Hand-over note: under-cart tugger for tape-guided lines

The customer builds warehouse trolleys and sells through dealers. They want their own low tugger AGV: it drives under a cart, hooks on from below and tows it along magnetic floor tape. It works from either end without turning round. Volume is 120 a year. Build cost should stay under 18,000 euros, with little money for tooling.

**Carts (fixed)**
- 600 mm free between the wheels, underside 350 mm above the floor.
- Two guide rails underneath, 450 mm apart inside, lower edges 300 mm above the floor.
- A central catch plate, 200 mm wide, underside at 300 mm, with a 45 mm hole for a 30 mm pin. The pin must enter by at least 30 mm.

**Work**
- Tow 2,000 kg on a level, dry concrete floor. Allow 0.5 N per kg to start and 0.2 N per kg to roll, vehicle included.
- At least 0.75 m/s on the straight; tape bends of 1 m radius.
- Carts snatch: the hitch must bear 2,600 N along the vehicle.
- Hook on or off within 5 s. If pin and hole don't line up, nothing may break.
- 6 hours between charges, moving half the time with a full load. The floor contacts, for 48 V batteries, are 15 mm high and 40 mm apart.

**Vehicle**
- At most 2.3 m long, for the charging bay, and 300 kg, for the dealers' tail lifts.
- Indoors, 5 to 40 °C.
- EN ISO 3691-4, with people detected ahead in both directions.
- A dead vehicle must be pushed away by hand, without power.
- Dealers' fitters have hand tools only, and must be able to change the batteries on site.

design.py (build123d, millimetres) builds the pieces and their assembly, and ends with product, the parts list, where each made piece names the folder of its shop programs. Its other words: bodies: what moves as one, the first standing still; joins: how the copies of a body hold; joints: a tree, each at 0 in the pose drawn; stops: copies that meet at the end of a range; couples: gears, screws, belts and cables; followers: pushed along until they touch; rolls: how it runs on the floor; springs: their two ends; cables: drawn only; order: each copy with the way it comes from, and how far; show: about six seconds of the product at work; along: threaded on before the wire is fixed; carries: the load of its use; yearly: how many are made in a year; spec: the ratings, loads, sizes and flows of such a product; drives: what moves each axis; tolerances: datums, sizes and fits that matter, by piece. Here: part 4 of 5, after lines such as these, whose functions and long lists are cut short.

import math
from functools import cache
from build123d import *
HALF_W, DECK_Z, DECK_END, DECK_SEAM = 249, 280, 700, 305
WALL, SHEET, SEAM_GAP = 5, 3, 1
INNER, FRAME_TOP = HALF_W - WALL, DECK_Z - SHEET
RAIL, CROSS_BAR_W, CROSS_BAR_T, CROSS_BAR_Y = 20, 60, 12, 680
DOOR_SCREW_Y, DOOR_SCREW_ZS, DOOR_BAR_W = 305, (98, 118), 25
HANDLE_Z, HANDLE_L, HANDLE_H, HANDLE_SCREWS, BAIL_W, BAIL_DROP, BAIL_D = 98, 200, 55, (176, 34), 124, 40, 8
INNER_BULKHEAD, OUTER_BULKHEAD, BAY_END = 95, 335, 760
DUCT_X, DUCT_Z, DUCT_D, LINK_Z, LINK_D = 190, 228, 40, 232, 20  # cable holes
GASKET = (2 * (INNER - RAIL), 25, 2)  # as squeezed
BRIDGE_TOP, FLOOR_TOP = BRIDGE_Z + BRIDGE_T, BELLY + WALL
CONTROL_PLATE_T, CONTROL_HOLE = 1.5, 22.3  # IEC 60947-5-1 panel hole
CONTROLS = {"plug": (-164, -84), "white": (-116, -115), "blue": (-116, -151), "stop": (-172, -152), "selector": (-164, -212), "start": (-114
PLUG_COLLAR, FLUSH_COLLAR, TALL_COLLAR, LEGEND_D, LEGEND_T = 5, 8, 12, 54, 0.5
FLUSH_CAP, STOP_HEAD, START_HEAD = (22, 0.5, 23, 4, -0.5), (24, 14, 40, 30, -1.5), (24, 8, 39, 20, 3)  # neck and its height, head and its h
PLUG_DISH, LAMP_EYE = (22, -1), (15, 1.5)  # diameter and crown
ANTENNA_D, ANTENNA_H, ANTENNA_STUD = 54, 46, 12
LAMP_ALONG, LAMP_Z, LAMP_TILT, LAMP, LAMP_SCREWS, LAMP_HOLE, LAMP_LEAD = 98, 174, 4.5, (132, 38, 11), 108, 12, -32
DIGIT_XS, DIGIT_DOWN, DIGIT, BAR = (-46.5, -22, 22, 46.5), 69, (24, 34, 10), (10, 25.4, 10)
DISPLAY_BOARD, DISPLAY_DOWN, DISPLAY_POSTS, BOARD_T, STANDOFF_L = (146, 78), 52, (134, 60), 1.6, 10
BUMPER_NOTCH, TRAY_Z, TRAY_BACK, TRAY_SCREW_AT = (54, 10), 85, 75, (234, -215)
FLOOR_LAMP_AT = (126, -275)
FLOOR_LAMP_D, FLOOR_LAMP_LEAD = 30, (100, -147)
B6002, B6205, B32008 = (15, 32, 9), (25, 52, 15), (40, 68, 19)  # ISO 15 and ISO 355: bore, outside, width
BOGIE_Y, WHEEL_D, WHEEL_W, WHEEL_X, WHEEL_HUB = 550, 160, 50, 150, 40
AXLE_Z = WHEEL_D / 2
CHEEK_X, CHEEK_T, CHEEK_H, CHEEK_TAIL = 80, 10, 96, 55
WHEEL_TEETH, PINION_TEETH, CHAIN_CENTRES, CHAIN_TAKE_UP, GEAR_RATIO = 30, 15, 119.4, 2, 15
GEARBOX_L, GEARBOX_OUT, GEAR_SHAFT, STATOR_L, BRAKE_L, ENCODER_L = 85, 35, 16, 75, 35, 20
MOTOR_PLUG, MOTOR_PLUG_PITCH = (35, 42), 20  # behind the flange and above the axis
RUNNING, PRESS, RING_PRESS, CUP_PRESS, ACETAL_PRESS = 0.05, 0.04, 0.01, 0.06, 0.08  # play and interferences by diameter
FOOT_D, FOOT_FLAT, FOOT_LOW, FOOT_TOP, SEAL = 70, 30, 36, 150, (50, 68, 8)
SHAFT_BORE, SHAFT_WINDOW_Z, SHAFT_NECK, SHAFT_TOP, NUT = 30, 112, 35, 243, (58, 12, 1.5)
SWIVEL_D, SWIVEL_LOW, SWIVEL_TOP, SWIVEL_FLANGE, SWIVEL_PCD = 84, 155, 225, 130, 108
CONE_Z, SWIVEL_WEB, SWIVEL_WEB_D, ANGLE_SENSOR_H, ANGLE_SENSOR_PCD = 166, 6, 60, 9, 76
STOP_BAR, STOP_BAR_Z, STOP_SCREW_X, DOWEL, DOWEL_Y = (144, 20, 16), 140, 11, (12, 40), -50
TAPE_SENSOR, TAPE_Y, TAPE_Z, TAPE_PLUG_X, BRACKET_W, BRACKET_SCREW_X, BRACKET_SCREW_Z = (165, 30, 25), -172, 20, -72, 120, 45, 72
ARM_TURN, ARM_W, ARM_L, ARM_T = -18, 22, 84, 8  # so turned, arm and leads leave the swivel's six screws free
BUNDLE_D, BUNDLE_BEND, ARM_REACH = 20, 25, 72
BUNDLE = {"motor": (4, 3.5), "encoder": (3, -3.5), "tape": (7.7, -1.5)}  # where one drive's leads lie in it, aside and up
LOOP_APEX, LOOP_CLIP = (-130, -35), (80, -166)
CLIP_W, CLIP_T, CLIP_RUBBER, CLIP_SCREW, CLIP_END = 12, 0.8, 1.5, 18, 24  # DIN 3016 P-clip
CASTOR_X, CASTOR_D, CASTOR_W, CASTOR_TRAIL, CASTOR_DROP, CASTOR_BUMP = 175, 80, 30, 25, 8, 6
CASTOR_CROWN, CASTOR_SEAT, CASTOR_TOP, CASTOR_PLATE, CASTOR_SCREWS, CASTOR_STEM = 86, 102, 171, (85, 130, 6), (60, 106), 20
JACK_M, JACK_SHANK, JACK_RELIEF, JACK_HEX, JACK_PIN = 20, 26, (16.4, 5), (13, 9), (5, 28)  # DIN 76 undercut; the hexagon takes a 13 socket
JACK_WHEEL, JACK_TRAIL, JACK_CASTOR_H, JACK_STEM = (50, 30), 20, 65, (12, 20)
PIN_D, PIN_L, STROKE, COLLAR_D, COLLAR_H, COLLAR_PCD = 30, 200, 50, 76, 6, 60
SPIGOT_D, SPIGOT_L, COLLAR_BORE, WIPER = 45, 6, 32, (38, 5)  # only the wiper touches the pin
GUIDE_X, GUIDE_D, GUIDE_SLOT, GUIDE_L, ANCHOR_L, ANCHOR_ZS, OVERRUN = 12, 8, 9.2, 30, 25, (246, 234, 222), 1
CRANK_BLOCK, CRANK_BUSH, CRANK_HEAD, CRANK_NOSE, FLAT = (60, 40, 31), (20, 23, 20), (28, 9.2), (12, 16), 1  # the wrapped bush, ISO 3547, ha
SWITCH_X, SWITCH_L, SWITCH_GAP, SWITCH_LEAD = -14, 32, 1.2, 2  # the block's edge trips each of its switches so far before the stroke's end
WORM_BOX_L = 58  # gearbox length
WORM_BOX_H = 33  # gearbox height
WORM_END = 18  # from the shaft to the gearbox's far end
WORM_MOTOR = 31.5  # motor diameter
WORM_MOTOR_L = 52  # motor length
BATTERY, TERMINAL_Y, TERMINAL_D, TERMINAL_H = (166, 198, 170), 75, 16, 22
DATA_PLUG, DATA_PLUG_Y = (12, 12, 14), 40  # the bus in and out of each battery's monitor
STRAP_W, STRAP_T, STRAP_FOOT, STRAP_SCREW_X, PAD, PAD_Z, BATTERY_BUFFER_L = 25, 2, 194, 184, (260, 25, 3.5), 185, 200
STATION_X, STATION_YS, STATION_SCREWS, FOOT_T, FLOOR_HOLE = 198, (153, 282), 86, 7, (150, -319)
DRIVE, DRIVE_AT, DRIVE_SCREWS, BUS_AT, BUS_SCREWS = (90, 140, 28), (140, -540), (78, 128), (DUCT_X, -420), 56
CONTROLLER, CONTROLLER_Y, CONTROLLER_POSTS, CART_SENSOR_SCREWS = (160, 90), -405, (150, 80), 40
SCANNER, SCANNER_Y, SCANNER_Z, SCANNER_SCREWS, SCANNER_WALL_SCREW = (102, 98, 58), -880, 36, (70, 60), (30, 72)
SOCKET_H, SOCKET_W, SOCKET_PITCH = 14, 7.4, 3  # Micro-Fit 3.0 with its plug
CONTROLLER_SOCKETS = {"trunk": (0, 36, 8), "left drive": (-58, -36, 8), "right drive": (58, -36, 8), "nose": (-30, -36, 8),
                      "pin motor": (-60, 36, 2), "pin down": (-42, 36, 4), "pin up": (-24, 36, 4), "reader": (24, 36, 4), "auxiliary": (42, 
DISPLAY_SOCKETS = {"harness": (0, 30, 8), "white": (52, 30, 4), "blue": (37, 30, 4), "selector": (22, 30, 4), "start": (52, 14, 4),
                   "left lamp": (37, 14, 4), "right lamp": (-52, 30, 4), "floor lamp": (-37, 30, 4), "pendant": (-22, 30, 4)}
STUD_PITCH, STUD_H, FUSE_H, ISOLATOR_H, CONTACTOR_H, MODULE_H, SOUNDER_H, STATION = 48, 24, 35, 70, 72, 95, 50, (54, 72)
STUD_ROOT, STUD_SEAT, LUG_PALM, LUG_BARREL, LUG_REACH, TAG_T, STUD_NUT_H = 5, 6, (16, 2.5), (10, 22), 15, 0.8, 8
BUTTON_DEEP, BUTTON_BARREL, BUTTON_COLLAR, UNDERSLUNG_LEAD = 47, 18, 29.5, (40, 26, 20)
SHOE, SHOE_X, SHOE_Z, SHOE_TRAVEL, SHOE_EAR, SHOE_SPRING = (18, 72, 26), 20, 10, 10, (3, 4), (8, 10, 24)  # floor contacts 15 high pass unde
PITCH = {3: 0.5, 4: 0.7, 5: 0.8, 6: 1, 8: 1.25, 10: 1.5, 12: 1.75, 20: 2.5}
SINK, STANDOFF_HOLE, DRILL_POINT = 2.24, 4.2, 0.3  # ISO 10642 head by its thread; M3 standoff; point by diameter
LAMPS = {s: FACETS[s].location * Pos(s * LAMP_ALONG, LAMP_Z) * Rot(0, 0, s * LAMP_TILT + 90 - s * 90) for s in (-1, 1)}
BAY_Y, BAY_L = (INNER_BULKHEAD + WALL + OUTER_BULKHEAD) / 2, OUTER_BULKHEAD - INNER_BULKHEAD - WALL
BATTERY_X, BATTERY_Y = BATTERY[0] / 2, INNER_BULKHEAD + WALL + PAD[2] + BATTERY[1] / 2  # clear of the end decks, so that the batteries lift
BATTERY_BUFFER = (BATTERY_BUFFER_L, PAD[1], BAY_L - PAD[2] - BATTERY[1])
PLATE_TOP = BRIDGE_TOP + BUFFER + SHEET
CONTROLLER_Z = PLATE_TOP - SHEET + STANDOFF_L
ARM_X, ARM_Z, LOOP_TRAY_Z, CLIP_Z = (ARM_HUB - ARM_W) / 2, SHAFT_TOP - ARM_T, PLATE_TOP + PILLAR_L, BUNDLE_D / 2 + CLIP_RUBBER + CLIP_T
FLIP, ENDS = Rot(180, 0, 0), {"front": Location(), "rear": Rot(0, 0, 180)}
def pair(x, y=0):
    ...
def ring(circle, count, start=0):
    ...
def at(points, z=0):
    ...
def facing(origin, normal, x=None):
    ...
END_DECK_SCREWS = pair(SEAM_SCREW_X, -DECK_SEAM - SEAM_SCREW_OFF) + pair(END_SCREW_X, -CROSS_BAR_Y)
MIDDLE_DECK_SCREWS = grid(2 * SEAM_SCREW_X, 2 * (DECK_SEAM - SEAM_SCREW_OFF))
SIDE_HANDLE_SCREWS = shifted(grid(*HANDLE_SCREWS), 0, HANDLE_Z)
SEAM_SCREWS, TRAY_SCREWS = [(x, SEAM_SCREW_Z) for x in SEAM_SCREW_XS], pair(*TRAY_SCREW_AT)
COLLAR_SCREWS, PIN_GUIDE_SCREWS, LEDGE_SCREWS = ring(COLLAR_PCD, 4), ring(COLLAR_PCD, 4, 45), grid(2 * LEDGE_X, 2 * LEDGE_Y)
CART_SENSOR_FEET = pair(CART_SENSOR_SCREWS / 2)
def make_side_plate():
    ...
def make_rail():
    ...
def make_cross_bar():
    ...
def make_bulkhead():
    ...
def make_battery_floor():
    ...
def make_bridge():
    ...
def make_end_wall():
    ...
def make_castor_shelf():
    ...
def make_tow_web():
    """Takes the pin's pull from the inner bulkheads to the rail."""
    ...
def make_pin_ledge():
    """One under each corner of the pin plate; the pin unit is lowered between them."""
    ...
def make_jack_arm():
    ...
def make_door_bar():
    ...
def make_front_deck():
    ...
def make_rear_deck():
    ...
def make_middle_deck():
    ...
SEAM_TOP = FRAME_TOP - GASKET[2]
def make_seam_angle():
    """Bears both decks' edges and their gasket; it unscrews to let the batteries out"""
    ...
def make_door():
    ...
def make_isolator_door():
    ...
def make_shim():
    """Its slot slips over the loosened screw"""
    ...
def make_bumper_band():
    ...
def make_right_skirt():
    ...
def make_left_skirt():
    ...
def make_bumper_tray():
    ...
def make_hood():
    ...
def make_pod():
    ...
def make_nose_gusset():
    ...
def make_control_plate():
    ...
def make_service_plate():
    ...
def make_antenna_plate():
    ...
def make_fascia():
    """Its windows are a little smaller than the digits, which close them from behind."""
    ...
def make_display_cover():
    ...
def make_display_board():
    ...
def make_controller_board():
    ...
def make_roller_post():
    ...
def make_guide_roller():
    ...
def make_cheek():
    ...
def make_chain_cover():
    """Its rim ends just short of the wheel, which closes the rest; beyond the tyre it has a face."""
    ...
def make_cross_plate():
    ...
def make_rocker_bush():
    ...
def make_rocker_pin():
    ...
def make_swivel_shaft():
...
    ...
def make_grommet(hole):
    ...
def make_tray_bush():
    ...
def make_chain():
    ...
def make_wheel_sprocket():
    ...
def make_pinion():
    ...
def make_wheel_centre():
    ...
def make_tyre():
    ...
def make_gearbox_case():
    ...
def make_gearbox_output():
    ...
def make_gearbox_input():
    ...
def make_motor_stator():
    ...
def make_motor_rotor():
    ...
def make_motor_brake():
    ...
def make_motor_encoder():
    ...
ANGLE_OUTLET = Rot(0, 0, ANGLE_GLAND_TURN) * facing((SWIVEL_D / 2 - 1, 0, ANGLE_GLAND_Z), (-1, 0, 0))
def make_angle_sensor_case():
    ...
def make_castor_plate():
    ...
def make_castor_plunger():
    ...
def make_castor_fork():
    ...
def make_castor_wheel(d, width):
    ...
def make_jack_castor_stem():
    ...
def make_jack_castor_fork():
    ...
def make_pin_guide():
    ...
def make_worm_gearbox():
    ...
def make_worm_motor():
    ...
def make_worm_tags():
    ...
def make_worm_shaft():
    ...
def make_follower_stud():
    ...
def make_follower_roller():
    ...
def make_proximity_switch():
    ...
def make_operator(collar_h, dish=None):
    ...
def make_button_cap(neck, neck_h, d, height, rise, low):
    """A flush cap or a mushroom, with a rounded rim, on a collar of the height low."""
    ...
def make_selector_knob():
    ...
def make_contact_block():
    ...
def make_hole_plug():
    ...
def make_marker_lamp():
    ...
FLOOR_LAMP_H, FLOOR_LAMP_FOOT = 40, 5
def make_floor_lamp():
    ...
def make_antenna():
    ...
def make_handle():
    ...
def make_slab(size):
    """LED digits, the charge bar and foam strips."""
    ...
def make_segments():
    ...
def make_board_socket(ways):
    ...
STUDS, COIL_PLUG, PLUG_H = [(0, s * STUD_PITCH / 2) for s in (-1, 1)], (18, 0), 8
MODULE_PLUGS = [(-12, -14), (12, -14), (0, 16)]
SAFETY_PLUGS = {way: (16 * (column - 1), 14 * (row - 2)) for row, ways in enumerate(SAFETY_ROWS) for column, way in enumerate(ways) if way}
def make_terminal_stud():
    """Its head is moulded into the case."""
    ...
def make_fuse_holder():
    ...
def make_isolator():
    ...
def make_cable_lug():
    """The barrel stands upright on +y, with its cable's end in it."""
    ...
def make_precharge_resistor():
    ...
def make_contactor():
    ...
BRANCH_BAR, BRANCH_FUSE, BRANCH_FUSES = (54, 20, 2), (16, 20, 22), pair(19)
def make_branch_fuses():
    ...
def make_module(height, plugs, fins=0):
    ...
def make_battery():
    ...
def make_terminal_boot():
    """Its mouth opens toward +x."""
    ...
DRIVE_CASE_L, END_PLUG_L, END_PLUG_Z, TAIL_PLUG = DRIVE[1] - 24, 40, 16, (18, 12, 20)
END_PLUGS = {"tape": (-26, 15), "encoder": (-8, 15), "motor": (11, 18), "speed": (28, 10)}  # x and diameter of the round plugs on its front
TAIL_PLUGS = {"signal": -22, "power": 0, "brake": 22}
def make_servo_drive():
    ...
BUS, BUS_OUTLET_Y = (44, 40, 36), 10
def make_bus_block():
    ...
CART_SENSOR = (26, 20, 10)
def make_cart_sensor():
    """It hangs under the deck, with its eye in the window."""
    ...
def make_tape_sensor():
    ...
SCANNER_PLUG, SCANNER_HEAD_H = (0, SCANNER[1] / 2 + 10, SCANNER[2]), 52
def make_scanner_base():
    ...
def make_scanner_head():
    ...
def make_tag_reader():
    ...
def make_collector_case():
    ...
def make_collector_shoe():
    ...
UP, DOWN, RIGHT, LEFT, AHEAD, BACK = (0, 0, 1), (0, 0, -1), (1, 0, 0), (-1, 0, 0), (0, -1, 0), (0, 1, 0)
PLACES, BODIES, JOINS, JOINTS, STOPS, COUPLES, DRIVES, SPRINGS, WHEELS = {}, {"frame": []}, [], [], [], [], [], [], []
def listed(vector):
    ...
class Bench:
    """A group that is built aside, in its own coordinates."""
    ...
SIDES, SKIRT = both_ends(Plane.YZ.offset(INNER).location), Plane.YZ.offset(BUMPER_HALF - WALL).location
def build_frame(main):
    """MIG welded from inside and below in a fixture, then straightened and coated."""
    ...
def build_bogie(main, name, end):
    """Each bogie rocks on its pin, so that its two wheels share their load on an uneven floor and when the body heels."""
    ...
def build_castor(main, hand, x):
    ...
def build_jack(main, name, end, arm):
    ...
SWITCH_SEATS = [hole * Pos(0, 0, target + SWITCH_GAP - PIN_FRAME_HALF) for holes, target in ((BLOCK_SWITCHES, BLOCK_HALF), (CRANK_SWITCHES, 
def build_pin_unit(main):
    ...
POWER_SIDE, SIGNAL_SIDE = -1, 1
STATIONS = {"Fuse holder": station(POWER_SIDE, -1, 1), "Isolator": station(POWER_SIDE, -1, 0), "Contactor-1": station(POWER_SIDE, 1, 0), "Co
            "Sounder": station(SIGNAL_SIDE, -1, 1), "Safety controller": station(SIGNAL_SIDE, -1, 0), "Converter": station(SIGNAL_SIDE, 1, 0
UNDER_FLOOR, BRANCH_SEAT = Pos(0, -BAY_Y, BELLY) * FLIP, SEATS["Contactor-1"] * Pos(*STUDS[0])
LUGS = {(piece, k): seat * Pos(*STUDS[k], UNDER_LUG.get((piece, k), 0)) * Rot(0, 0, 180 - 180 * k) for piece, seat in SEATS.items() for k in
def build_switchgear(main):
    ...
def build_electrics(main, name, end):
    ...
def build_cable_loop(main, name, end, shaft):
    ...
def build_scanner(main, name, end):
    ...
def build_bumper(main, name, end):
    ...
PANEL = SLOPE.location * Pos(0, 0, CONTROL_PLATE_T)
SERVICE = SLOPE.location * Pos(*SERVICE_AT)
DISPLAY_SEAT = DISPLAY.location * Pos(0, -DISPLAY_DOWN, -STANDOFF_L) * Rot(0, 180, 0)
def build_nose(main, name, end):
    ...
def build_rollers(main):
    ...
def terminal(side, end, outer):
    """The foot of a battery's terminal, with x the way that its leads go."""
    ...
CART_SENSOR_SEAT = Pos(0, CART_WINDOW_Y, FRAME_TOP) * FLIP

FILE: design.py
def close_up(main):
    for (name, end), ahead in zip(ENDS.items(), (-1, 1)):
        for side in (-1, 1):
            battery = main.fit("Battery", [Pos(side * BATTERY_X, ahead * BATTERY_Y, FLOOR_TOP)], UP, 240)
            main.drive("Terminal boot", [terminal(side, ahead, outer) for outer in (False, True)], join="press", to=battery)
        clamp = Bench(f"{name} battery strap", end * Pos(0, -BAY_Y, FLOOR_TOP))
        strap = clamp.fit("Battery strap", [Pos()])
        clamp.fit("Battery pad", [Pos(0, 0, BATTERY[2])], DOWN, 220, join="glue", to=strap)
        main.take(clamp, UP, 240)
        main.drive("Cap screw M5x8", [end * p for p in at(pair(STRAP_SCREW_X, -BAY_Y), FLOOR_TOP + STRAP_T)])
        angle = main.fit("Seam angle", [end], UP, 60)
        main.drive("Cap screw M6x12", [end * facing((x, WALL - OUTER_BULKHEAD, z), BACK) for x, z in SEAM_SCREWS], 90)
        main.drive("Seam gasket", [end * Pos(0, -DECK_SEAM, SEAM_TOP)], join="glue", to=angle)
    for side, out, first in zip(SIDES, (RIGHT, LEFT), ("Door", "Isolator door")):
        main.fit(first, [side], out, 30)
        main.fit("Door", [side * Pos(0, 0, SHEET) * Rot(0, 180, 0)], out, 30)
        main.drive("Button screw M5x8", [side * p for z in DOOR_SCREW_ZS for p in at(pair(DOOR_SCREW_Y, z), SHEET)])
        main.fit("Handle", [side * Pos(0, HANDLE_Z, WALL)], out, 30)
        main.drive("Button screw M5x8", [side * p for p in at(SIDE_HANDLE_SCREWS, WALL + SHEET)])
    main.fit("Middle deck", [Pos(0, 0, FRAME_TOP)], UP, 40)
    cover = Bench("rear cover")
    rear_deck = cover.fit("Rear deck", [ENDS["rear"] * Pos(0, 0, FRAME_TOP)])
    cover.drive("Clinch stud", [CART_SENSOR_SEAT * p for p in at(CART_SENSOR_FEET, -SHEET)], join="press", to=rear_deck, back=True)
    cover.drive("Cart sensor", [CART_SENSOR_SEAT])
    cover.drive("Mount nut", [CART_SENSOR_SEAT * p for p in at(CART_SENSOR_FEET, SHEET)])
    main.steps.append({"group": cover.name, "steps": cover.steps})
    for deck, inward in ((main.copy("Front deck", Pos(0, 0, FRAME_TOP)), 1), ("@" + cover.name, -1)):  # each slides in under its rollers
        main.steps.append({"put": [deck], "path": [[0, 0, 5], [0, inward * 70, 0], [0, 0, 80]]})
    main.drive("Countersunk screw M4x12", at(MIDDLE_DECK_SCREWS, DECK_Z) + [end * p for end in ENDS.values() for p in at(END_DECK_SCREWS, DECK_Z)], 15)
    collar = Bench("collar", Pos(0, 0, DECK_Z))
    seat = collar.fit("Pin collar", [Pos()])
    collar.fit("Wiper", [Pos(0, 0, COLLAR_H - WIPER[1])], UP, 30, join="press", to=seat)
    main.take(collar, UP, 40)
    main.drive("Countersunk screw M6x20", at(COLLAR_SCREWS, DECK_Z + COLLAR_H))


def lay_out():
    main = Bench("vehicle")
    build_frame(main)
    for name, end in ENDS.items():
        build_bogie(main, name, end)
    for hand, side in (("right", 1), ("left", -1)):
        build_castor(main, hand, side * CASTOR_X)
    build_pin_unit(main)
    build_switchgear(main)
    for k, (name, end) in enumerate(ENDS.items(), 1):
        build_electrics(main, name, end)
        build_cable_loop(main, name, end, f"Swivel shaft-{k}")
        build_jack(main, name, end, f"Jack arm-{k}")
        build_scanner(main, name, end)
        build_nose(main, name, end)
        build_bumper(main, name, end)
    build_rollers(main)
    close_up(main)
    return main.steps


ORDER = lay_out()


# ---- Harness
# 48 V, 40 A (120 A peak): four batteries in series, 100 A fuse, isolator, two contactors in series, a bus block at each end (16 mm2); from there a 20 A fuse to each servo drive.
# Precharge: the first contactor closes 1.5 s before the second, and fills the drives' capacitors through the 47 ohm resistor across the second, with 1.2 A at most.
# 48 V charge, 30 A: collector through a 40 A fuse to the first contactor's inlet, and to the pack's minus (6 mm2). It ends at 3.45 V a cell, so the pack still takes what braking returns.
# Batteries: each one's BMS reports current, cell voltages, temperature and state of charge on an isolated CAN port, in a chain to the controller board of its end.
# That drives the charge bar, sends the vehicle to charge at 30%, and has the fullest batteries bled while it charges, so that the four stay level.
# 24 V, 8 A: converter, fed after the isolator through a 10 A fuse, to the safety controller, and on by a trunk (24 V, CAN, two torque-off lines) to each controller board.
# Wheel motors: a servo drive each, with a motor lead (4 x 1.5 mm2, 11 A) and an encoder and brake lead. These and the tape sensors' are drag chain cables, good for bends of 7.5 diameters.
# Steering doesn't twist them: it bends the 490 long loop between the two clips, to a radius of 84 at 45 degrees and of 67 at the stops.
# Brakes, 24 V 0.3 A each: each bogie has its own two-core lead from the safety controller, which switches both poles and tests them for shorts while it drives.
# They pass the drives on isolated terminals, and touch neither a board nor the common ground: no single short holds a brake open.
# Stop buttons: two channels each to the safety controller, which opens the torque-off lines, the brake circuits and both contactors. The blue button resets it, by the stop button's lead.
# Scanners: two channels each; a trip stops the drives, then opens the torque-off lines and the brake circuits, and leaves the contactors closed.
# Each scanner reads the encoder outputs of its bogie's two drives, and passes the speeds on to the safety controller in its 12-core lead.
# Angle sensors: two channels each, straight to the safety controller, which picks the scanners' fields from both angles and the speeds.
# No scanner sees the flanks, so it trips when a bogie stands beyond 45 degrees, when the two angles would crab the body by more than 10 degrees, or when a flank would move outward at over 0.3 m/s.
# Pendant: it plugs into the capped socket of either nose, with 24 V and CAN from the display board; its enabling switch reaches the safety controller by the stop button's lead.
# While that is held, the vehicle drives off the tape, at any angle of the bogies and 0.1 m/s.
# Pin motor: H-bridge of the front controller board, on the fused 24 V behind a switch that needs both torque-off lines. The crank's two switches stop it, by that board's inputs.
# The block's two switches go to the rear board, and only tell where the pin really is.
# Tag reader and radio: 24 V and CAN from the controller board; each tape sensor the same from a drive's second bus socket. Sounder and cart sensor: the auxiliary socket.
# Each nose: one cable from the controller board to the display board, which reads selector and buttons and switches the lamps.
CABLES, BEND = [], 3.5
POWER, RETURN, MOTOR, ENCODER, SIGNAL, SAFETY = "red rubber", "black rubber", "orange rubber", "green rubber", "grey rubber", "yellow rubber"


def course(d, *corners):
    """A cable's straight runs and round bends, as (body, point, way); a corner on a moving body is (body, point)."""
    bodies = [c[0] if isinstance(c[0], str) else "frame" for c in corners]
    points = [Vector(c[1] if isinstance(c[0], str) else c) for c in corners]
    ways = [(b - a).normalized() for a, b in zip(points, points[1:])]
    through = [(bodies[0], points[0], ways[0])]
    for body, point, before, after in zip(bodies[1:], points[1:], ways, ways[1:]):
        reach = BEND * d * math.tan(math.radians(before.get_angle(after)) / 2)
        through += [(body, point + way * step, way) for way, step in ((before, -reach), (after, reach))[reach < 1:]]
    return through + [(bodies[-1], points[-1], ways[-1])]


def abreast(middle, offset):
    """The course of one cable in a bundle, from its offset at the start."""
    through = []
    for (_, _, before), (body, point, way) in zip(middle[:1] + middle, middle):
        if before != way:
            offset = offset.rotate(Axis((0, 0, 0), before.cross(way)), before.get_angle(way))
        through.append((body, point + offset, way))
    return through


def cable(d, finish, through, place=Location()):
    bench = Bench("harness", place)
    CABLES.append({"d": d, "finish": finish, "through": [[body, bench.point(*point), bench.way(way)] for body, point, way in through]})


def lead(d, finish, *corners):
    cable(d, finish, course(d, *corners))


def spot(place, x=0, y=0, z=0):
    return tuple((place * Pos(x, y, z)).position)


def rising(point, z):
    """From a plug straight up to the height z."""
    return [tuple(point), (point[0], point[1], z)]


def falling(point, z):
    return rising(point, z)[::-1]


def lane(side, k, *ys):
    """Corners on one of the lanes through the bulkheads' grommets."""
    x, z = (ring(17, 4, 45) if side == POWER_SIDE else [*ring(24, 10), (0, 0)])[k]
    return [(side * DUCT_X - x, y, DUCT_Z + z) for y in ys]


def lane_z(side, k):
    return lane(side, k, 0)[0][2]


def socket(end, name):
    return spot(ENDS[end], CONTROLLER_SOCKETS[name][0], CONTROLLER_Y + CONTROLLER_SOCKETS[name][1], CONTROLLER_Z + BOARD_T + SOCKET_H)


def barrel(piece, k):
    return spot(LUGS[piece, k], 0, LUG_REACH, LUG_BARREL[1])


def plug(piece, where, height=MODULE_H):
    return spot(STATIONS[piece], *where, height + PLUG_H)


def pole(side, end, outer, across=0, z=LINK_Z):
    """Where a lead leaves a battery's terminal, within its boot."""
    return (*spot(terminal(side, end, outer), math.sqrt(TERMINAL_D ** 2 / 4 - across ** 2), across)[:2], z)


def data_plug(side, end, outer):
    return side * BATTERY_X, end * (BATTERY_Y + (DATA_PLUG_Y if outer else -DATA_PLUG_Y)), FLOOR_TOP + BATTERY[2] + DATA_PLUG[2]


HIGH, HOOP, MID = FRAME_TOP - 6, FRAME_TOP - 14, FRAME_TOP - 22  # heights of the runs under the deck
LANES = {"reader": 0, "Contactor-1": 0, "battery": 1, "Contactor-2": 1, "pin down": 2, "pin up": 3, "pin motor": 4, "antenna": 4, "stop": 5, "scanner": 6, "angle": 7, "brake": 8,
         "auxiliary": 9, "supply": 9, "radio": 9, "trunk": 10}  # leads that share a lane use different lengths of it
BESIDE_DRIVE = {"scanner": (204, 223), "stop": (211, 228), "antenna": (218, 232)}  # x and z


def along(way, *ys):
    return lane(SIGNAL_SIDE, LANES[way], *ys)


def level(way):
    return lane_z(SIGNAL_SIDE, LANES[way])


def from_board(end, way, lane_of=None):
    """From a controller board to a lane; a lead that comes further runs higher and swings wider."""
    start = socket(end, way)
    y, z = start[1] + math.copysign(round(15 - start[0] / 4), start[1]), round(MID - start[0] / 5)
    return [*rising(start, z), (130, y, z), *along(lane_of or way, y)]


def past_drive(way, ahead, y):
    """From a nose along the wall to a lane."""
    x, z = BESIDE_DRIVE[way]
    return [(x, ahead * y, z), (x, ahead * 450, z), *along(way, ahead * 385)]


def to_safety(end, way, d, finish, *start):
    inside = along(way, -280 if end == "front" else -INNER_BULKHEAD - 12)
    lead(d, finish, *start, *inside, *falling(plug("Safety controller", SAFETY_PLUGS[f"{end} {way}"]), level(way)))


def wire_swivel(name, end):
    """Six leads rise through the shaft, pass the clip on its arm, lie in a free loop, and part for the two drives behind the clip on the tray."""
    def marks(body, place, *points):
        return [(body, Vector(spot(place, *point)), Vector(spot(place, *way)) - place.position) for point, way in points]

    swivel, rocker, arm, bend, half, grip = f"{name} swivel", f"{name} rocker", Rot(0, 0, ARM_TURN), BUNDLE_BEND, ARM_REACH / 2, CLIP_W / 2
    high, low, motor_z = SHAFT_TOP + CLIP_Z, LOOP_TRAY_Z + SHEET + CLIP_Z, AXLE_Z + MOTOR_PLUG[1]
    middle = marks(swivel, arm * Pos(0, 0, high), ((0, 0, FOOT_TOP - high), UP), ((0, 0, -bend), UP), ((bend, 0), RIGHT), ((bend + half, half), BACK), ((bend, ARM_REACH), LEFT), ((ARM_X - grip, ARM_REACH), LEFT))
    middle += marks("frame", Pos(0, 0, low), (LOOP_APEX, AHEAD)) + marks("frame", Pos(*LOOP_CLIP, low), ((-grip, 0), RIGHT), ((grip, 0), RIGHT))
    under_tray = marks("frame", Pos(*LOOP_CLIP, low), ((grip + bend, 0, -bend), DOWN), ((grip, 0, -2 * bend), LEFT))
    plug_y, plug_z = DRIVE_AT[1] + BOGIE_Y - DRIVE_CASE_L / 2 - END_PLUG_L, PLATE_TOP + END_PLUG_Z
    for side in (-1, 1):
        for way, d, finish, rise in (("motor", 8, MOTOR, -4), ("encoder", 6, ENCODER, -11), ("tape", 4, SIGNAL, 7)):
            aside, up = BUNDLE[way]
            run = abreast(middle + under_tray * (side < 0), Vector(spot(arm, -up, side * aside)))
            first, last, plug_x = run[0][1], run[-1][1], side * DRIVE_AT[0] + END_PLUGS[way][0]
            if way == "tape":
                below = [(-side * x, -side * TAPE_Y, z) for x, z in ((TAPE_PLUG_X, TAPE_TOP + 2 * PLUG_H), (TAPE_PLUG_X, motor_z), (0, motor_z + 14))]
            else:
                near = 1 if way == "motor" else -1
                below = [(side * x, side * (CHAIN_CENTRES - near * MOTOR_PLUG_PITCH / 2), motor_z) for x in (GEARBOX_L + MOTOR_PLUG[0] - CHEEK_X, near * 11 - 3)]
            start = course(d, *((rocker, corner) for corner in below), (swivel, (first.X, first.Y, SHAFT_WINDOW_Z + rise)), (swivel, first))
            to_drive = course(d, tuple(last), (plug_x, last.Y, last.Z), (plug_x, plug_y - 10, plug_z), (plug_x, plug_y, plug_z))
            cable(d, finish, start[:-1] + run + to_drive[1:], end * Pos(0, -BOGIE_Y))


def wire_drives(name, end):
    def world(x, y, z):
        return spot(end, x, y - BOGIE_Y, z)

    def tail(side, way, back=0, up=0):
        return spot(drives[side], TAIL_PLUGS[way], DRIVE_CASE_L / 2 + TAIL_PLUG[1] + back, END_PLUG_Z + up)

    drives, ahead = {side: end * Pos(side * DRIVE_AT[0], DRIVE_AT[1], PLATE_TOP) for side in (-1, 1)}, -1 if name == "front" else 1
    near = -ahead * SIGNAL_SIDE  # the drive by the signal lanes
    for side, hand in ((-1, "left drive"), (1, "right drive")):
        lead(4, SIGNAL, *rising(socket(name, hand), MID), *falling(tail(side, "signal", 29), MID), tail(side, "signal"))
        outlet, inlet = spot(end, -near * BUS_AT[0], BUS_AT[1] + side * near * BUS_OUTLET_Y, PLATE_TOP + BUS[2]), tail(side, "power")
        lead(6, RETURN, *rising(outlet, HIGH), *falling((inlet[0], outlet[1], inlet[2]), HIGH), inlet)
        speed = [spot(drives[side], END_PLUGS["speed"][0], -DRIVE_CASE_L / 2 - END_PLUG_L - y, END_PLUG_Z) for y in (0, 120)]
        lead(3, SAFETY, *speed, *falling(spot(end, side * 10, SCANNER_Y + SCANNER_PLUG[1], SCANNER_Z + SCANNER_PLUG[2]), 205))
    lead(4, SAFETY, *(tail(side, "brake", back, -6) for side, back in ((-1, 0), (-1, 15), (1, 15), (1, 0))))
    to_safety(name, "brake", 4, SAFETY, tail(near, "brake"), tail(near, "brake", 80), *along("brake", ahead * 360))
    gland = [(Pos(0, 0, SWIVEL_TOP) * ANGLE_OUTLET * Pos(0, 0, -out)).position for out in (0, 60)]
    to_safety(name, "angle", 4, SAFETY, *(world(*point) for point in gland), world(near * DUCT_X, gland[1].Y, gland[1].Z), *along("angle", ahead * 410))


def wire_nose(name, end):
    def world(*xyz):
        return spot(end, *xyz)

    nose = end * Pos(0, -DECK_END)

    def display(way, reach):
        return [spot(nose * DISPLAY_SEAT, *DISPLAY_SOCKETS[way][:2], BOARD_T + SOCKET_H + z) for z in (0, reach)]

    def control(way, drop=18, aside=0, deep=BUTTON_DEEP):
        return [spot(nose * PANEL, CONTROLS[way][0] + aside, CONTROLS[way][1], -deep - z) for z in (drop, 0)]

    round_loop = [spot(nose, 30, -150, 222), world(180, -BAY_END - 30, MID - 12), world(180, -CROSS_BAR_Y, MID + 2), world(180, -BOGIE_Y + 50, HOOP - 2), world(100, CONTROLLER_Y + CONTROLLER_SOCKETS["nose"][1], HOOP)]
    lead(6, SIGNAL, *display("harness", 40), *round_loop, *falling(socket(name, "nose"), HOOP))
    lead(4, SIGNAL, *display("pendant", 60), spot(nose, -70, -125, 214), *control("plug", 24, 5, BUTTON_BARREL))
    lead(3, SAFETY, *control("plug", 43, -5, BUTTON_BARREL)[::-1], *control("stop", 14, -9))
    lead(3, SIGNAL, *display("white", 75), spot(nose, -70, -140, 182), *control("white"))
    lead(3, SIGNAL, *display("blue", 85), *control("blue"))
    lead(3, SAFETY, *control("blue", 14, -9)[::-1], *control("stop", 14, 9))
    lead(3, SIGNAL, *display("selector", 95), spot(nose, -110, -205, 160), *control("selector"))
    lead(3, SIGNAL, *display("start", 75), *control("start", 15))
    for side, way in ((-1, "left lamp"), (1, "right lamp")):
        lead(3, SIGNAL, *display(way, 90), spot(nose, side * 80, -281, 165), *(spot(nose * LAMPS[side], LAMP_LEAD, 0, z) for z in (-18, -4)))
    lamp, lamp_z = Vector(FLOOR_LAMP_AT), TRAY_Z - FLOOR_LAMP_H / 2
    inlet = lamp + (Vector(FLOOR_LAMP_LEAD) - lamp).normalized() * FLOOR_LAMP_D / 2
    lead(3, SIGNAL, *display("floor lamp", 70), spot(nose, *FLOOR_LAMP_LEAD, 180), spot(nose, *FLOOR_LAMP_LEAD, lamp_z), spot(nose, inlet.X, inlet.Y, lamp_z))

    ahead = -1 if name == "front" else 1
    across = [spot(nose, -110, -135, 168), spot(nose, 0, -105, 226)] if name == "front" else [spot(nose, -211, -130, 172)]
    to_safety(name, "stop", 6, SAFETY, *control("stop", 30)[::-1], *across, *past_drive("stop", ahead, BAY_END + 40))
    to_safety(name, "scanner", 6, SAFETY, *rising(world(SCANNER_PLUG[0], SCANNER_Y + SCANNER_PLUG[1] - 6, SCANNER_Z + SCANNER_PLUG[2]), 185), *past_drive("scanner", ahead, BAY_END + 20))
    to_safety(name, "trunk", 6, SIGNAL, *from_board(name, "trunk"))


def wire_power():
    beside, behind, low_hoop = POWER_SIDE * (2 * BATTERY_X + 8), BATTERY_Y + BATTERY[1] / 2 + 5, 186  # the ways round the batteries
    for end in (-1, 1):
        lead(7, POWER, pole(-1, end, True), pole(1, end, True))
    lead(7, POWER, pole(1, -1, False), *((x, y, LINK_Z) for x, y in ((BATTERY_X, -85), (BATTERY_X - 9, -45), (BATTERY_X - 9, 45), (BATTERY_X, 85))), pole(1, 1, False))
    plus, minus = pole(POWER_SIDE, -1, False), pole(POWER_SIDE, 1, False, 3.5)
    lead(7, POWER, plus, (beside, plus[1], LINK_Z), (beside, -260, 200), *falling(barrel("Fuse holder", 0), low_hoop))
    for first, second in (("Fuse holder", "Isolator"), ("Contactor-1", "Contactor-2")):
        lead(7, POWER, *rising(barrel(first, 1), low_hoop), *falling(barrel(second, 0), low_hoop))
    low_lane, bus = lane_z(POWER_SIDE, 2), -BUS_AT[1] - BUS[1] / 2
    lead(7, POWER, *rising(barrel("Isolator", 1), low_lane), *falling(barrel("Contactor-1", 0), low_lane))
    lead(7, POWER, *rising(barrel("Contactor-2", 1), low_lane), *lane(POWER_SIDE, 3, bus))
    lead(7, RETURN, minus, (beside, minus[1], LINK_Z), *lane(POWER_SIDE, 2, 240, bus))
    for k, finish in ((0, POWER), (1, RETURN)):
        lead(7, finish, *lane(POWER_SIDE, k, bus, -bus))
    for name, ahead in zip(ENDS, (-1, 1)):
        lead(3, SIGNAL, *rising(data_plug(POWER_SIDE, ahead, False), MID), *falling(data_plug(SIGNAL_SIDE, ahead, False), MID))
        lead(3, SIGNAL, *from_board(name, "battery"), *along("battery", ahead * 318), (150, ahead * 290, MID), *falling(data_plug(SIGNAL_SIDE, ahead, True), MID))
    control, charge = (spot(BRANCH_SEAT, *fuse, BRANCH_FUSE[2]) for fuse in BRANCH_FUSES)
    (x, y), tail = spot(ENDS["rear"], *FLOOR_HOLE)[:2], spot(ENDS["rear"] * UNDER_FLOOR, *UNDERSLUNG_LEAD)
    charge_minus = pole(POWER_SIDE, 1, False, -3.5, LINK_Z - 3)
    for step, finish, way in ((3, POWER, [(x, y + 3, 110), (beside, y + 3, low_hoop), *falling(charge, low_hoop)]),
                              (-3, RETURN, [(x, y - 3, 238), (x, charge_minus[1], 238), (x + 30, *charge_minus[1:]), charge_minus])):
        lead(5, finish, (tail[0], tail[1] + step, tail[2]), (tail[0] - 40, tail[1] + step, tail[2]), (x, y + step, tail[2]), *way)
    feed, back = plug("Converter", MODULE_PLUGS[2]), plug("Converter", MODULE_PLUGS[1])
    lead(3, POWER, *rising(control, 204), (control[0], behind, 204), (-beside, behind, 204), *falling(feed, 204))
    control_minus = pole(POWER_SIDE, 1, False, -3.5, LINK_Z + 4)
    lead(3, RETURN, control_minus, (beside + 2, *control_minus[1:]), (beside + 2, behind, 208), (-beside, behind, 208), *falling(back, 208))
    lead(5, SIGNAL, *rising(plug("Converter", MODULE_PLUGS[0]), 180), *along("supply", INNER_BULKHEAD + 22, -INNER_BULKHEAD - 8), *falling(plug("Safety controller", SAFETY_PLUGS["supply"]), level("supply")))
    for contactor, z in (("Contactor-1", 212), ("Contactor-2", 216)):
        coil = plug(contactor, COIL_PLUG, CONTACTOR_H)
        lead(3, SAFETY, *rising(plug("Safety controller", SAFETY_PLUGS[contactor]), level(contactor)), *along(contactor, -INNER_BULKHEAD - 14, 250), (-beside, behind, z), (beside, behind, z), *falling(coil, z))


def wire_middle():
    def inward(end, way, y):
        return [*from_board(end, way), *along(way, y)]

    switches = (("rear", "pin down", 70, 105), ("rear", "pin up", 55, 90), ("front", "pin down", -65, 95), ("front", "pin up", 40, 75))
    for seat, (end, way, y, x) in zip(SWITCH_SEATS, switches):
        tail, bend = spot(seat, 0, 0, SWITCH_L), spot(seat, 0, 0, SWITCH_L + 15)
        lead(3, SIGNAL, *inward(end, way, y), (x + 15, y, level(way) + 6), (x, *bend[1:]), bend, tail)
    for side, finish in ((-1, RETURN), (1, POWER)):
        tag = spot(WORM_PLACE, WORM_END - WORM_BOX_L - WORM_MOTOR_L - 8, side * WORM_MOTOR * 0.33, -WORM_BOX_H / 2)
        corners = [*inward("front", "pin motor", -80), (DUCT_X, -40, tag[2] + 12)]
        lead(1.8, finish, *[(x - side, y + side, z) for x, y, z in corners], *falling(tag, tag[2] + 12))
    tail = spot(UNDER_FLOOR, *UNDERSLUNG_LEAD)
    lead(4, SIGNAL, *inward("front", "reader", -318), (*FLOOR_HOLE, 190), (*FLOOR_HOLE, tail[2]), (tail[0] + 40, *tail[1:]), tail)
    lead(3, SIGNAL, *inward("front", "auxiliary", -322), *falling(plug("Sounder", MODULE_PLUGS[0], SOUNDER_H), 190))
    lead(4, SIGNAL, *from_board("rear", "reader", "radio"), *along("radio", 318), *falling(plug("Radio", MODULE_PLUGS[2]), 185))
    whip = ENDS["rear"] * Pos(0, -DECK_END) * SERVICE
    lead(3, RETURN, spot(whip, 0, 0, SHEET - 18), spot(whip, 0, 0, -27), (-40, BAY_END + 80, 214), (60, BAY_END + 35, 232), *past_drive("antenna", 1, BAY_END + 10), *along("antenna", 322),
         *falling(plug("Radio", MODULE_PLUGS[1]), level("antenna")))
    eye = spot(CART_SENSOR_SEAT, 0, CART_SENSOR[1] / 2, CART_SENSOR[2] / 2)  # its lead unplugs there, once the deck is slid back
    lead(3, SIGNAL, *rising(socket("rear", "auxiliary"), MID), (-110, 430, MID - 8), (-110, eye[1] - 20, eye[2]), (eye[0], eye[1] - 20, eye[2]), eye)


for end_name, end_place in ENDS.items():
    wire_swivel(end_name, end_place)
    wire_drives(end_name, end_place)
    wire_nose(end_name, end_place)
wire_power()
wire_middle()


def copies(piece, shape):
    return [place * shape for place in PLACES[piece]]


if __name__ == "__main__":
    assembly = Compound(children=[
        *copies("Side plate", make_side_plate()),  # Side plate
        *copies("Rail", make_rail()),  # Rail
        *copies("Door bar", make_door_bar()),  # Door bar
        *copies("Bulkhead", make_bulkhead()),  # Bulkhead
        *copies("Battery floor", make_battery_floor()),  # Battery floor
        *copies("Bridge", make_bridge()),  # Bridge
        *copies("End wall", make_end_wall()),  # End wall
        *copies("Cross bar", make_cross_bar()),  # Cross bar
        *copies("Pin ledge", make_pin_ledge()),  # Pin ledge
        *copies("Jack arm", make_jack_arm()),  # Jack arm
        *copies("Castor shelf", make_castor_shelf()),  # Castor shelf
        *copies("Tow web", make_tow_web()),  # Tow web
        *copies("Battery pad", make_slab(PAD)),  # Battery pad
        *copies("Battery buffer", make_slab(BATTERY_BUFFER)),  # Battery buffer
        *copies("Duct grommet", make_grommet(DUCT_D)),  # Duct grommet
        *copies("Small grommet", make_grommet(LINK_D)),  # Small grommet
        *copies("Swivel housing", make_swivel_housing()),  # Swivel housing
        *copies("Stop dowel", make_dowel(*DOWEL)),  # Stop dowel
        *copies("Swivel bearing cup", make_taper_cup()),  # Swivel bearing cup
        *copies("Swivel bearing cone", make_taper_cone()),  # Swivel bearing cone
        *copies("Swivel seal", make_ring(*SEAL)),  # Swivel seal
        *copies("Swivel shaft", make_swivel_shaft()),  # Swivel shaft
        *copies("Cable liner", make_cable_liner()),  # Cable liner
        *copies("Shaft nut", make_shaft_nut()),  # Shaft nut
        *copies("Angle sensor case", make_angle_sensor_case()),  # Angle sensor case
        *copies("Angle sensor ring", make_ring(SHAFT_NECK, 48, ANGLE_SENSOR_H)),  # Angle sensor ring
        *copies("Cap screw M3x10", make_cap_screw(3, 10)),  # Cap screw M3x10
        *copies("Stop bar", make_stop_bar()),  # Stop bar
        *copies("Cap screw M6x30", make_cap_screw(6, 30)),  # Cap screw M6x30
        *copies("Rocker buffer", make_rubber_buffer(False)),  # Rocker buffer
        *copies("Cross plate", make_cross_plate()),  # Cross plate
        *copies("Cheek", make_cheek()),  # Cheek
        *copies("Rocker bush", make_rocker_bush()),  # Rocker bush
        *copies("Rocker pin", make_rocker_pin()),  # Rocker pin
        *copies("Set screw M8x25", make_set_screw(8, 25)),  # Set screw M8x25
        *copies("Tape bracket", make_tape_bracket()),  # Tape bracket

        *copies("Cap screw M6x12", make_cap_screw(6, 12)),  # Cap screw M6x12
        *copies("Tape sensor", make_tape_sensor()),  # Tape sensor
        *copies("Cap screw M4x10", make_cap_screw(4, 10)),  # Cap screw M4x10
        *copies("Wheel housing", make_wheel_housing()),  # Wheel housing
        *copies("Wheel bearing outer ring", make_outer_ring(B6205)),  # Wheel bearing outer ring
        *copies("Wheel bearing inner ring", make_inner_ring(B6205)),  # Wheel bearing inner ring
        *copies("Axle spacer", make_axle_spacer()),  # Axle spacer
        *copies("Circlip", make_circlip()),  # Circlip
        *copies("Wheel axle", make_wheel_axle()),  # Wheel axle
        *copies("Button screw M6x20", make_button_screw(6, 20)),  # Button screw M6x20
        *copies("Gearbox case", make_gearbox_case()),  # Gearbox case
        *copies("Gearbox output", make_gearbox_output()),  # Gearbox output
        *copies("Gearbox input", make_gearbox_input()),  # Gearbox input
        *copies("Motor stator", make_motor_stator()),  # Motor stator
        *copies("Motor rotor", make_motor_rotor()),  # Motor rotor
        *copies("Motor brake", make_motor_brake()),  # Motor brake
        *copies("Motor encoder", make_motor_encoder()),  # Motor encoder
        *copies("Cap screw M5x16", make_cap_screw(5, 16)),  # Cap screw M5x16
        *copies("Gearbox bolt", make_gearbox_bolt()),  # Gearbox bolt
        *copies("Pinion", make_pinion()),  # Pinion
        *copies("Set screw M5x8", make_set_screw(5, 8)),  # Set screw M5x8
        *copies("Key", make_key()),  # Key
        *copies("Wheel sprocket", make_wheel_sprocket()),  # Wheel sprocket
        *copies("Chain", make_chain()),  # Chain
        *copies("Chain cover", make_chain_cover()),  # Chain cover
        *copies("Wheel centre", make_wheel_centre()),  # Wheel centre
        *copies("Tyre", make_tyre()),  # Tyre
        *copies("Wheel washer", make_wheel_washer()),  # Wheel washer
        *copies("Button screw M10x20", make_button_screw(10, 20)),  # Button screw M10x20
        *copies("Cap screw M10x25", make_cap_screw(10, 25)),  # Cap screw M10x25
        *copies("Cable arm", make_cable_arm()),  # Cable arm
        *copies("Clip nut", make_clinch_nut(5)),  # Clip nut
        *copies("Clip band", make_clip_band()),  # Clip band
        *copies("Clip rubber", make_clip_rubber()),  # Clip rubber
        *copies("Cap screw M4x16", make_cap_screw(4, 16)),  # Cap screw M4x16
        *copies("Castor plate", make_castor_plate()),  # Castor plate
        *copies("Castor plunger", make_castor_plunger()),  # Castor plunger
        *copies("Castor fork", make_castor_fork()),  # Castor fork
        *copies("Castor spring", make_ring(36, 48, CASTOR_TOP - CASTOR_PLATE[2] - CASTOR_SEAT)),  # Castor spring
        *copies("Castor wheel", make_castor_wheel(CASTOR_D, CASTOR_W)),  # Castor wheel
        *copies("Cap screw M8x16", make_cap_screw(8, 16)),  # Cap screw M8x16
        *copies("Pin plate", make_pin_plate()),  # Pin plate
        *copies("Pin frame", make_pin_frame()),  # Pin frame
        *copies("Pin guide", make_pin_guide()),  # Pin guide
        *copies("Crank block", make_crank_block()),  # Crank block
        *copies("Crank bush", make_ring(*CRANK_BUSH)),  # Crank bush
        *copies("Crank shaft", make_crank_shaft()),  # Crank shaft
        *copies("Worm gearbox", make_worm_gearbox()),  # Worm gearbox
        *copies("Worm motor", make_worm_motor()),  # Worm motor
        *copies("Worm tags", make_worm_tags()),  # Worm tags
        *copies("Worm shaft", make_worm_shaft()),  # Worm shaft
        *copies("Set screw M5x10", make_set_screw(5, 10)),  # Set screw M5x10
        *copies("Countersunk screw M4x40", make_countersunk_screw(4, 40)),  # Countersunk screw M4x40
        *copies("Crank", make_crank()),  # Crank
        *copies("Set screw M5x6", make_set_screw(5, 6)),  # Set screw M5x6
        *copies("Follower stud", make_follower_stud()),  # Follower stud
        *copies("Follower roller", make_follower_roller()),  # Follower roller
        *copies("Pin block", make_pin_block()),  # Pin block
        *copies("Pin buffer", make_pin_buffer()),  # Pin buffer
        *copies("Tow pin", make_tow_pin()),  # Tow pin
        *copies("Guide screw", make_shoulder_screw(GUIDE_L)),  # Guide screw
        *copies("Anchor screw", make_shoulder_screw(ANCHOR_L)),  # Anchor screw
        *copies("Anchor nut", make_lock_nut(6, 10, 5.2, 7)),  # Anchor nut
        *copies("Pin spring", make_pin_spring()),  # Pin spring
        *copies("Proximity switch", make_proximity_switch()),  # Proximity switch
        *copies("Switch nut", make_panel_nut(8, 13, 4)),  # Switch nut
        *copies("Countersunk screw M8x25", make_countersunk_screw(8, 25)),  # Countersunk screw M8x25
        *copies("Tag reader", make_tag_reader()),  # Tag reader
        *copies("Collector case", make_collector_case()),  # Collector case
        *copies("Collector shoe", make_collector_shoe()),  # Collector shoe
        *copies("Collector spring", make_ring(*SHOE_SPRING)),  # Collector spring
        *copies("Fuse holder", make_fuse_holder()),  # Fuse holder
        *copies("Isolator", make_isolator()),  # Isolator
        *copies("Contactor", make_contactor()),  # Contactor
        *copies("Fuse holder stud", make_terminal_stud()),  # Fuse holder stud
        *copies("Isolator stud", make_terminal_stud()),  # Isolator stud
        *copies("Contactor stud", make_terminal_stud()),  # Contactor stud
        *copies("Sounder", make_module(SOUNDER_H, MODULE_PLUGS[:1])),  # Sounder
        *copies("Safety controller", make_module(MODULE_H, SAFETY_PLUGS.values())),  # Safety controller
        *copies("Converter", make_module(MODULE_H, MODULE_PLUGS, fins=8)),  # Converter
        *copies("Radio", make_module(MODULE_H, MODULE_PLUGS[1:])),  # Radio
        *copies("Cap screw M5x12", make_cap_screw(5, 12)),  # Cap screw M5x12
        *copies("Branch fuses", make_branch_fuses()),  # Branch fuses
        *copies("Precharge resistor", make_precharge_resistor()),  # Precharge resistor
        *copies("Cable lug", make_cable_lug()),  # Cable lug
        *copies("Stud nut", make_stud_nut()),  # Stud nut
        *copies("Electrical plate", make_electrical_plate()),  # Electrical plate
        *copies("Clinch nut", make_clinch_nut(4)),  # Clinch nut
        *copies("Standoff", make_ring(3, STANDOFF_HOLE, STANDOFF_L)),  # Standoff
        *copies("Servo drive", make_servo_drive()),  # Servo drive
        *copies("Bus block", make_bus_block()),  # Bus block
        *copies("Controller board", make_controller_board()),  # Controller board
        *copies("Board socket 2-way", make_board_socket(2)),  # Board socket 2-way
        *copies("Board socket 4-way", make_board_socket(4)),  # Board socket 4-way
        *copies("Board socket 8-way", make_board_socket(8)),  # Board socket 8-way
        *copies("Cap screw M3x6", make_cap_screw(3, 6)),  # Cap screw M3x6
        *copies("Rubber mount", make_rubber_buffer(True)),  # Rubber mount
        *copies("Mount nut", make_lock_nut(4, 7, 3.2, 5)),  # Mount nut
        *copies("Pillar", make_pillar()),  # Pillar
        *copies("Loop tray", make_loop_tray()),  # Loop tray
        *copies("Jack screw", make_jack_screw()),  # Jack screw
        *copies("Jack pin", make_spring_pin(*JACK_PIN)),  # Jack pin
        *copies("Jack castor stem", make_jack_castor_stem()),  # Jack castor stem
        *copies("Jack castor fork", make_jack_castor_fork()),  # Jack castor fork
        *copies("Jack castor wheel", make_castor_wheel(*JACK_WHEEL)),  # Jack castor wheel
        *copies("Scanner bracket", make_scanner_bracket()),  # Scanner bracket
        *copies("Cap screw M5x8", make_cap_screw(5, 8)),  # Cap screw M5x8
        *copies("Scanner base", make_scanner_base()),  # Scanner base
        *copies("Scanner head", make_scanner_head()),  # Scanner head
        *copies("Cap screw M5x10", make_cap_screw(5, 10)),  # Cap screw M5x10
        *copies("Bumper band", make_bumper_band()),  # Bumper band
        *copies("Right skirt", make_right_skirt()),  # Right skirt
        *copies("Left skirt", make_left_skirt()),  # Left skirt
        *copies("Bumper tray", make_bumper_tray()),  # Bumper tray
        *copies("Tray bush", make_tray_bush()),  # Tray bush
        *copies("Floor lamp", make_floor_lamp()),  # Floor lamp
        *copies("Cap screw M3x8", make_cap_screw(3, 8)),  # Cap screw M3x8
        *copies("Shim", make_shim()),  # Shim
        *copies("Countersunk screw M5x12", make_countersunk_screw(5, 12)),  # Countersunk screw M5x12
        *copies("Hood", make_hood()),  # Hood
        *copies("Pod", make_pod()),  # Pod
        *copies("Nose gusset", make_nose_gusset()),  # Nose gusset
        *copies("Display board", make_display_board()),  # Display board
        *copies("Digit", make_slab(DIGIT)),  # Digit
        *copies("Digit segments", make_segments()),  # Digit segments
        *copies("Charge bar", make_slab(BAR)),  # Charge bar
        *copies("Fascia", make_fascia()),  # Fascia
        *copies("Display cover", make_display_cover()),  # Display cover
        *copies("Hole plug", make_hole_plug()),  # Hole plug
        *copies("Marker lamp", make_marker_lamp()),  # Marker lamp
        *copies("Button screw M4x10", make_button_screw(4, 10)),  # Button screw M4x10
        *copies("Control plate", make_control_plate()),  # Control plate
        *copies("Stop legend", make_ring(CONTROL_HOLE, LEGEND_D, LEGEND_T)),  # Stop legend
        *copies("Pendant socket", make_operator(PLUG_COLLAR, PLUG_DISH)),  # Pendant socket
        *copies("Plug nut", make_panel_nut(22, 27, 6)),  # Plug nut
        *copies("White button collar", make_operator(FLUSH_COLLAR)),  # White button collar
        *copies("White button cap", make_button_cap(*FLUSH_CAP, FLUSH_COLLAR)),  # White button cap
        *copies("Contact block", make_contact_block()),  # Contact block
        *copies("Blue button collar", make_operator(FLUSH_COLLAR)),  # Blue button collar
        *copies("Blue button cap", make_button_cap(*FLUSH_CAP, FLUSH_COLLAR)),  # Blue button cap
        *copies("Stop button collar", make_operator(TALL_COLLAR)),  # Stop button collar
        *copies("Stop button head", make_button_cap(*STOP_HEAD, TALL_COLLAR)),  # Stop button head
        *copies("Selector collar", make_operator(TALL_COLLAR)),  # Selector collar
        *copies("Selector knob", make_selector_knob()),  # Selector knob
        *copies("Start button collar", make_operator(TALL_COLLAR)),  # Start button collar
        *copies("Start button head", make_button_cap(*START_HEAD, TALL_COLLAR)),  # Start button head
        *copies("Service plate", make_service_plate()),  # Service plate
        *copies("Countersunk screw M4x10", make_countersunk_screw(4, 10)),  # Countersunk screw M4x10
        *copies("Cart sensor", make_cart_sensor()),  # Cart sensor
        *copies("Antenna plate", make_antenna_plate()),  # Antenna plate
        *copies("Antenna", make_antenna()),  # Antenna
        *copies("Antenna nut", make_panel_nut(ANTENNA_STUD, 17, 5)),  # Antenna nut
        *copies("Battery", make_battery()),  # Battery
        *copies("Terminal boot", make_terminal_boot()),  # Terminal boot
        *copies("Battery strap", make_battery_strap()),  # Battery strap
        *copies("Seam angle", make_seam_angle()),  # Seam angle
        *copies("Seam gasket", make_slab(GASKET)),  # Seam gasket
        *copies("Door", make_door()),  # Door
        *copies("Isolator door", make_isolator_door()),  # Isolator door
        *copies("Button screw M5x8", make_button_screw(5, 8)),  # Button screw M5x8
        *copies("Handle", make_handle()),  # Handle
        *copies("Middle deck", make_middle_deck()),  # Middle deck
        *copies("Countersunk screw M4x12", make_countersunk_screw(4, 12)),  # Countersunk screw M4x12
        *copies("Front deck", make_front_deck()),  # Front deck
        *copies("Rear deck", make_rear_deck()),  # Rear deck
        *copies("Clinch stud", make_clinch_stud()),  # Clinch stud
        *copies("Pin collar", make_pin_collar()),  # Pin collar
        *copies("Wiper", make_ring(PIN_D - RUNNING, *WIPER)),  # Wiper
        *copies("Countersunk screw M6x20", make_countersunk_screw(6, 20)),  # Countersunk screw M6x20
        *copies("Roller post", make_roller_post()),  # Roller post
        *copies("Guide roller", make_guide_roller()),  # Guide roller
        *copies("Roller bearing outer ring", make_outer_ring(B6002)),  # Roller bearing outer ring
        *copies("Roller bearing inner ring", make_inner_ring(B6002)),  # Roller bearing inner ring
        *copies("Button screw M10x12", make_button_screw(10, 12)),  # Button screw M10x12
    ])


def made(name, material, finish, *threads, **more):
    return {name: {"folder": name.lower().replace(" ", "_"), "material": material, "finish": finish, **({"threads": [t for ts in threads for t in ts]} if threads else {}), **more}}


def bought(what, parts, *threads, **more):
    """parts: each piece's material, finish and grams; the threads are the first one's."""
    pieces = {name: {"bought": what, "material": material, "finish": finish, "grams": grams, **more} for name, (material, finish, grams) in parts.items()}
    if threads:
        next(iter(pieces.values()))["threads"] = [t for ts in threads for t in ts]
    return pieces


def threads(m, places, depth, male=False, pitch=None):
    return [{"male": male, "d": m, "pitch": pitch or PITCH[m], "from": listed(p.position), "to": listed((p * Pos(0, 0, -depth)).position)} for p in places]


def studded(what, name, case):
    """A unit with two M8 terminal studs."""
    return bought(what, {f"{name} stud": ("copper", "tin", 25), name: case}, threads(8, [Pos(0, 0, STUD_H)], STUD_H - STUD_SEAT, True))


def operator(what, parts):
    return bought(what, parts, threads(22, [Pos(0, 0, -1)], BUTTON_BARREL - 1, True, 1.5))


STEEL, BLACK, YELLOW, ZINC = "mild steel S235", "#161618 paint", "#f7d916 paint", "zinc steel"
DARK, GREY, RUBBER, METAL = ("PA6", "black plastic"), ("ABS", "grey plastic"), ("rubber NBR", "black rubber"), ("zinc", "chrome")
SCREW_NORMS = {"Cap": "ISO4762", "Button": "ISO7380", "Countersunk": "ISO10642", "Set": "ISO4026"}
PIECES = {name: {"bought": f"{SCREW_NORMS[name.split()[0]]} {name.split()[2]}", "finish": ZINC if name.startswith("Cap") else "blackened steel"} for name in PLACES if " screw M" in name}
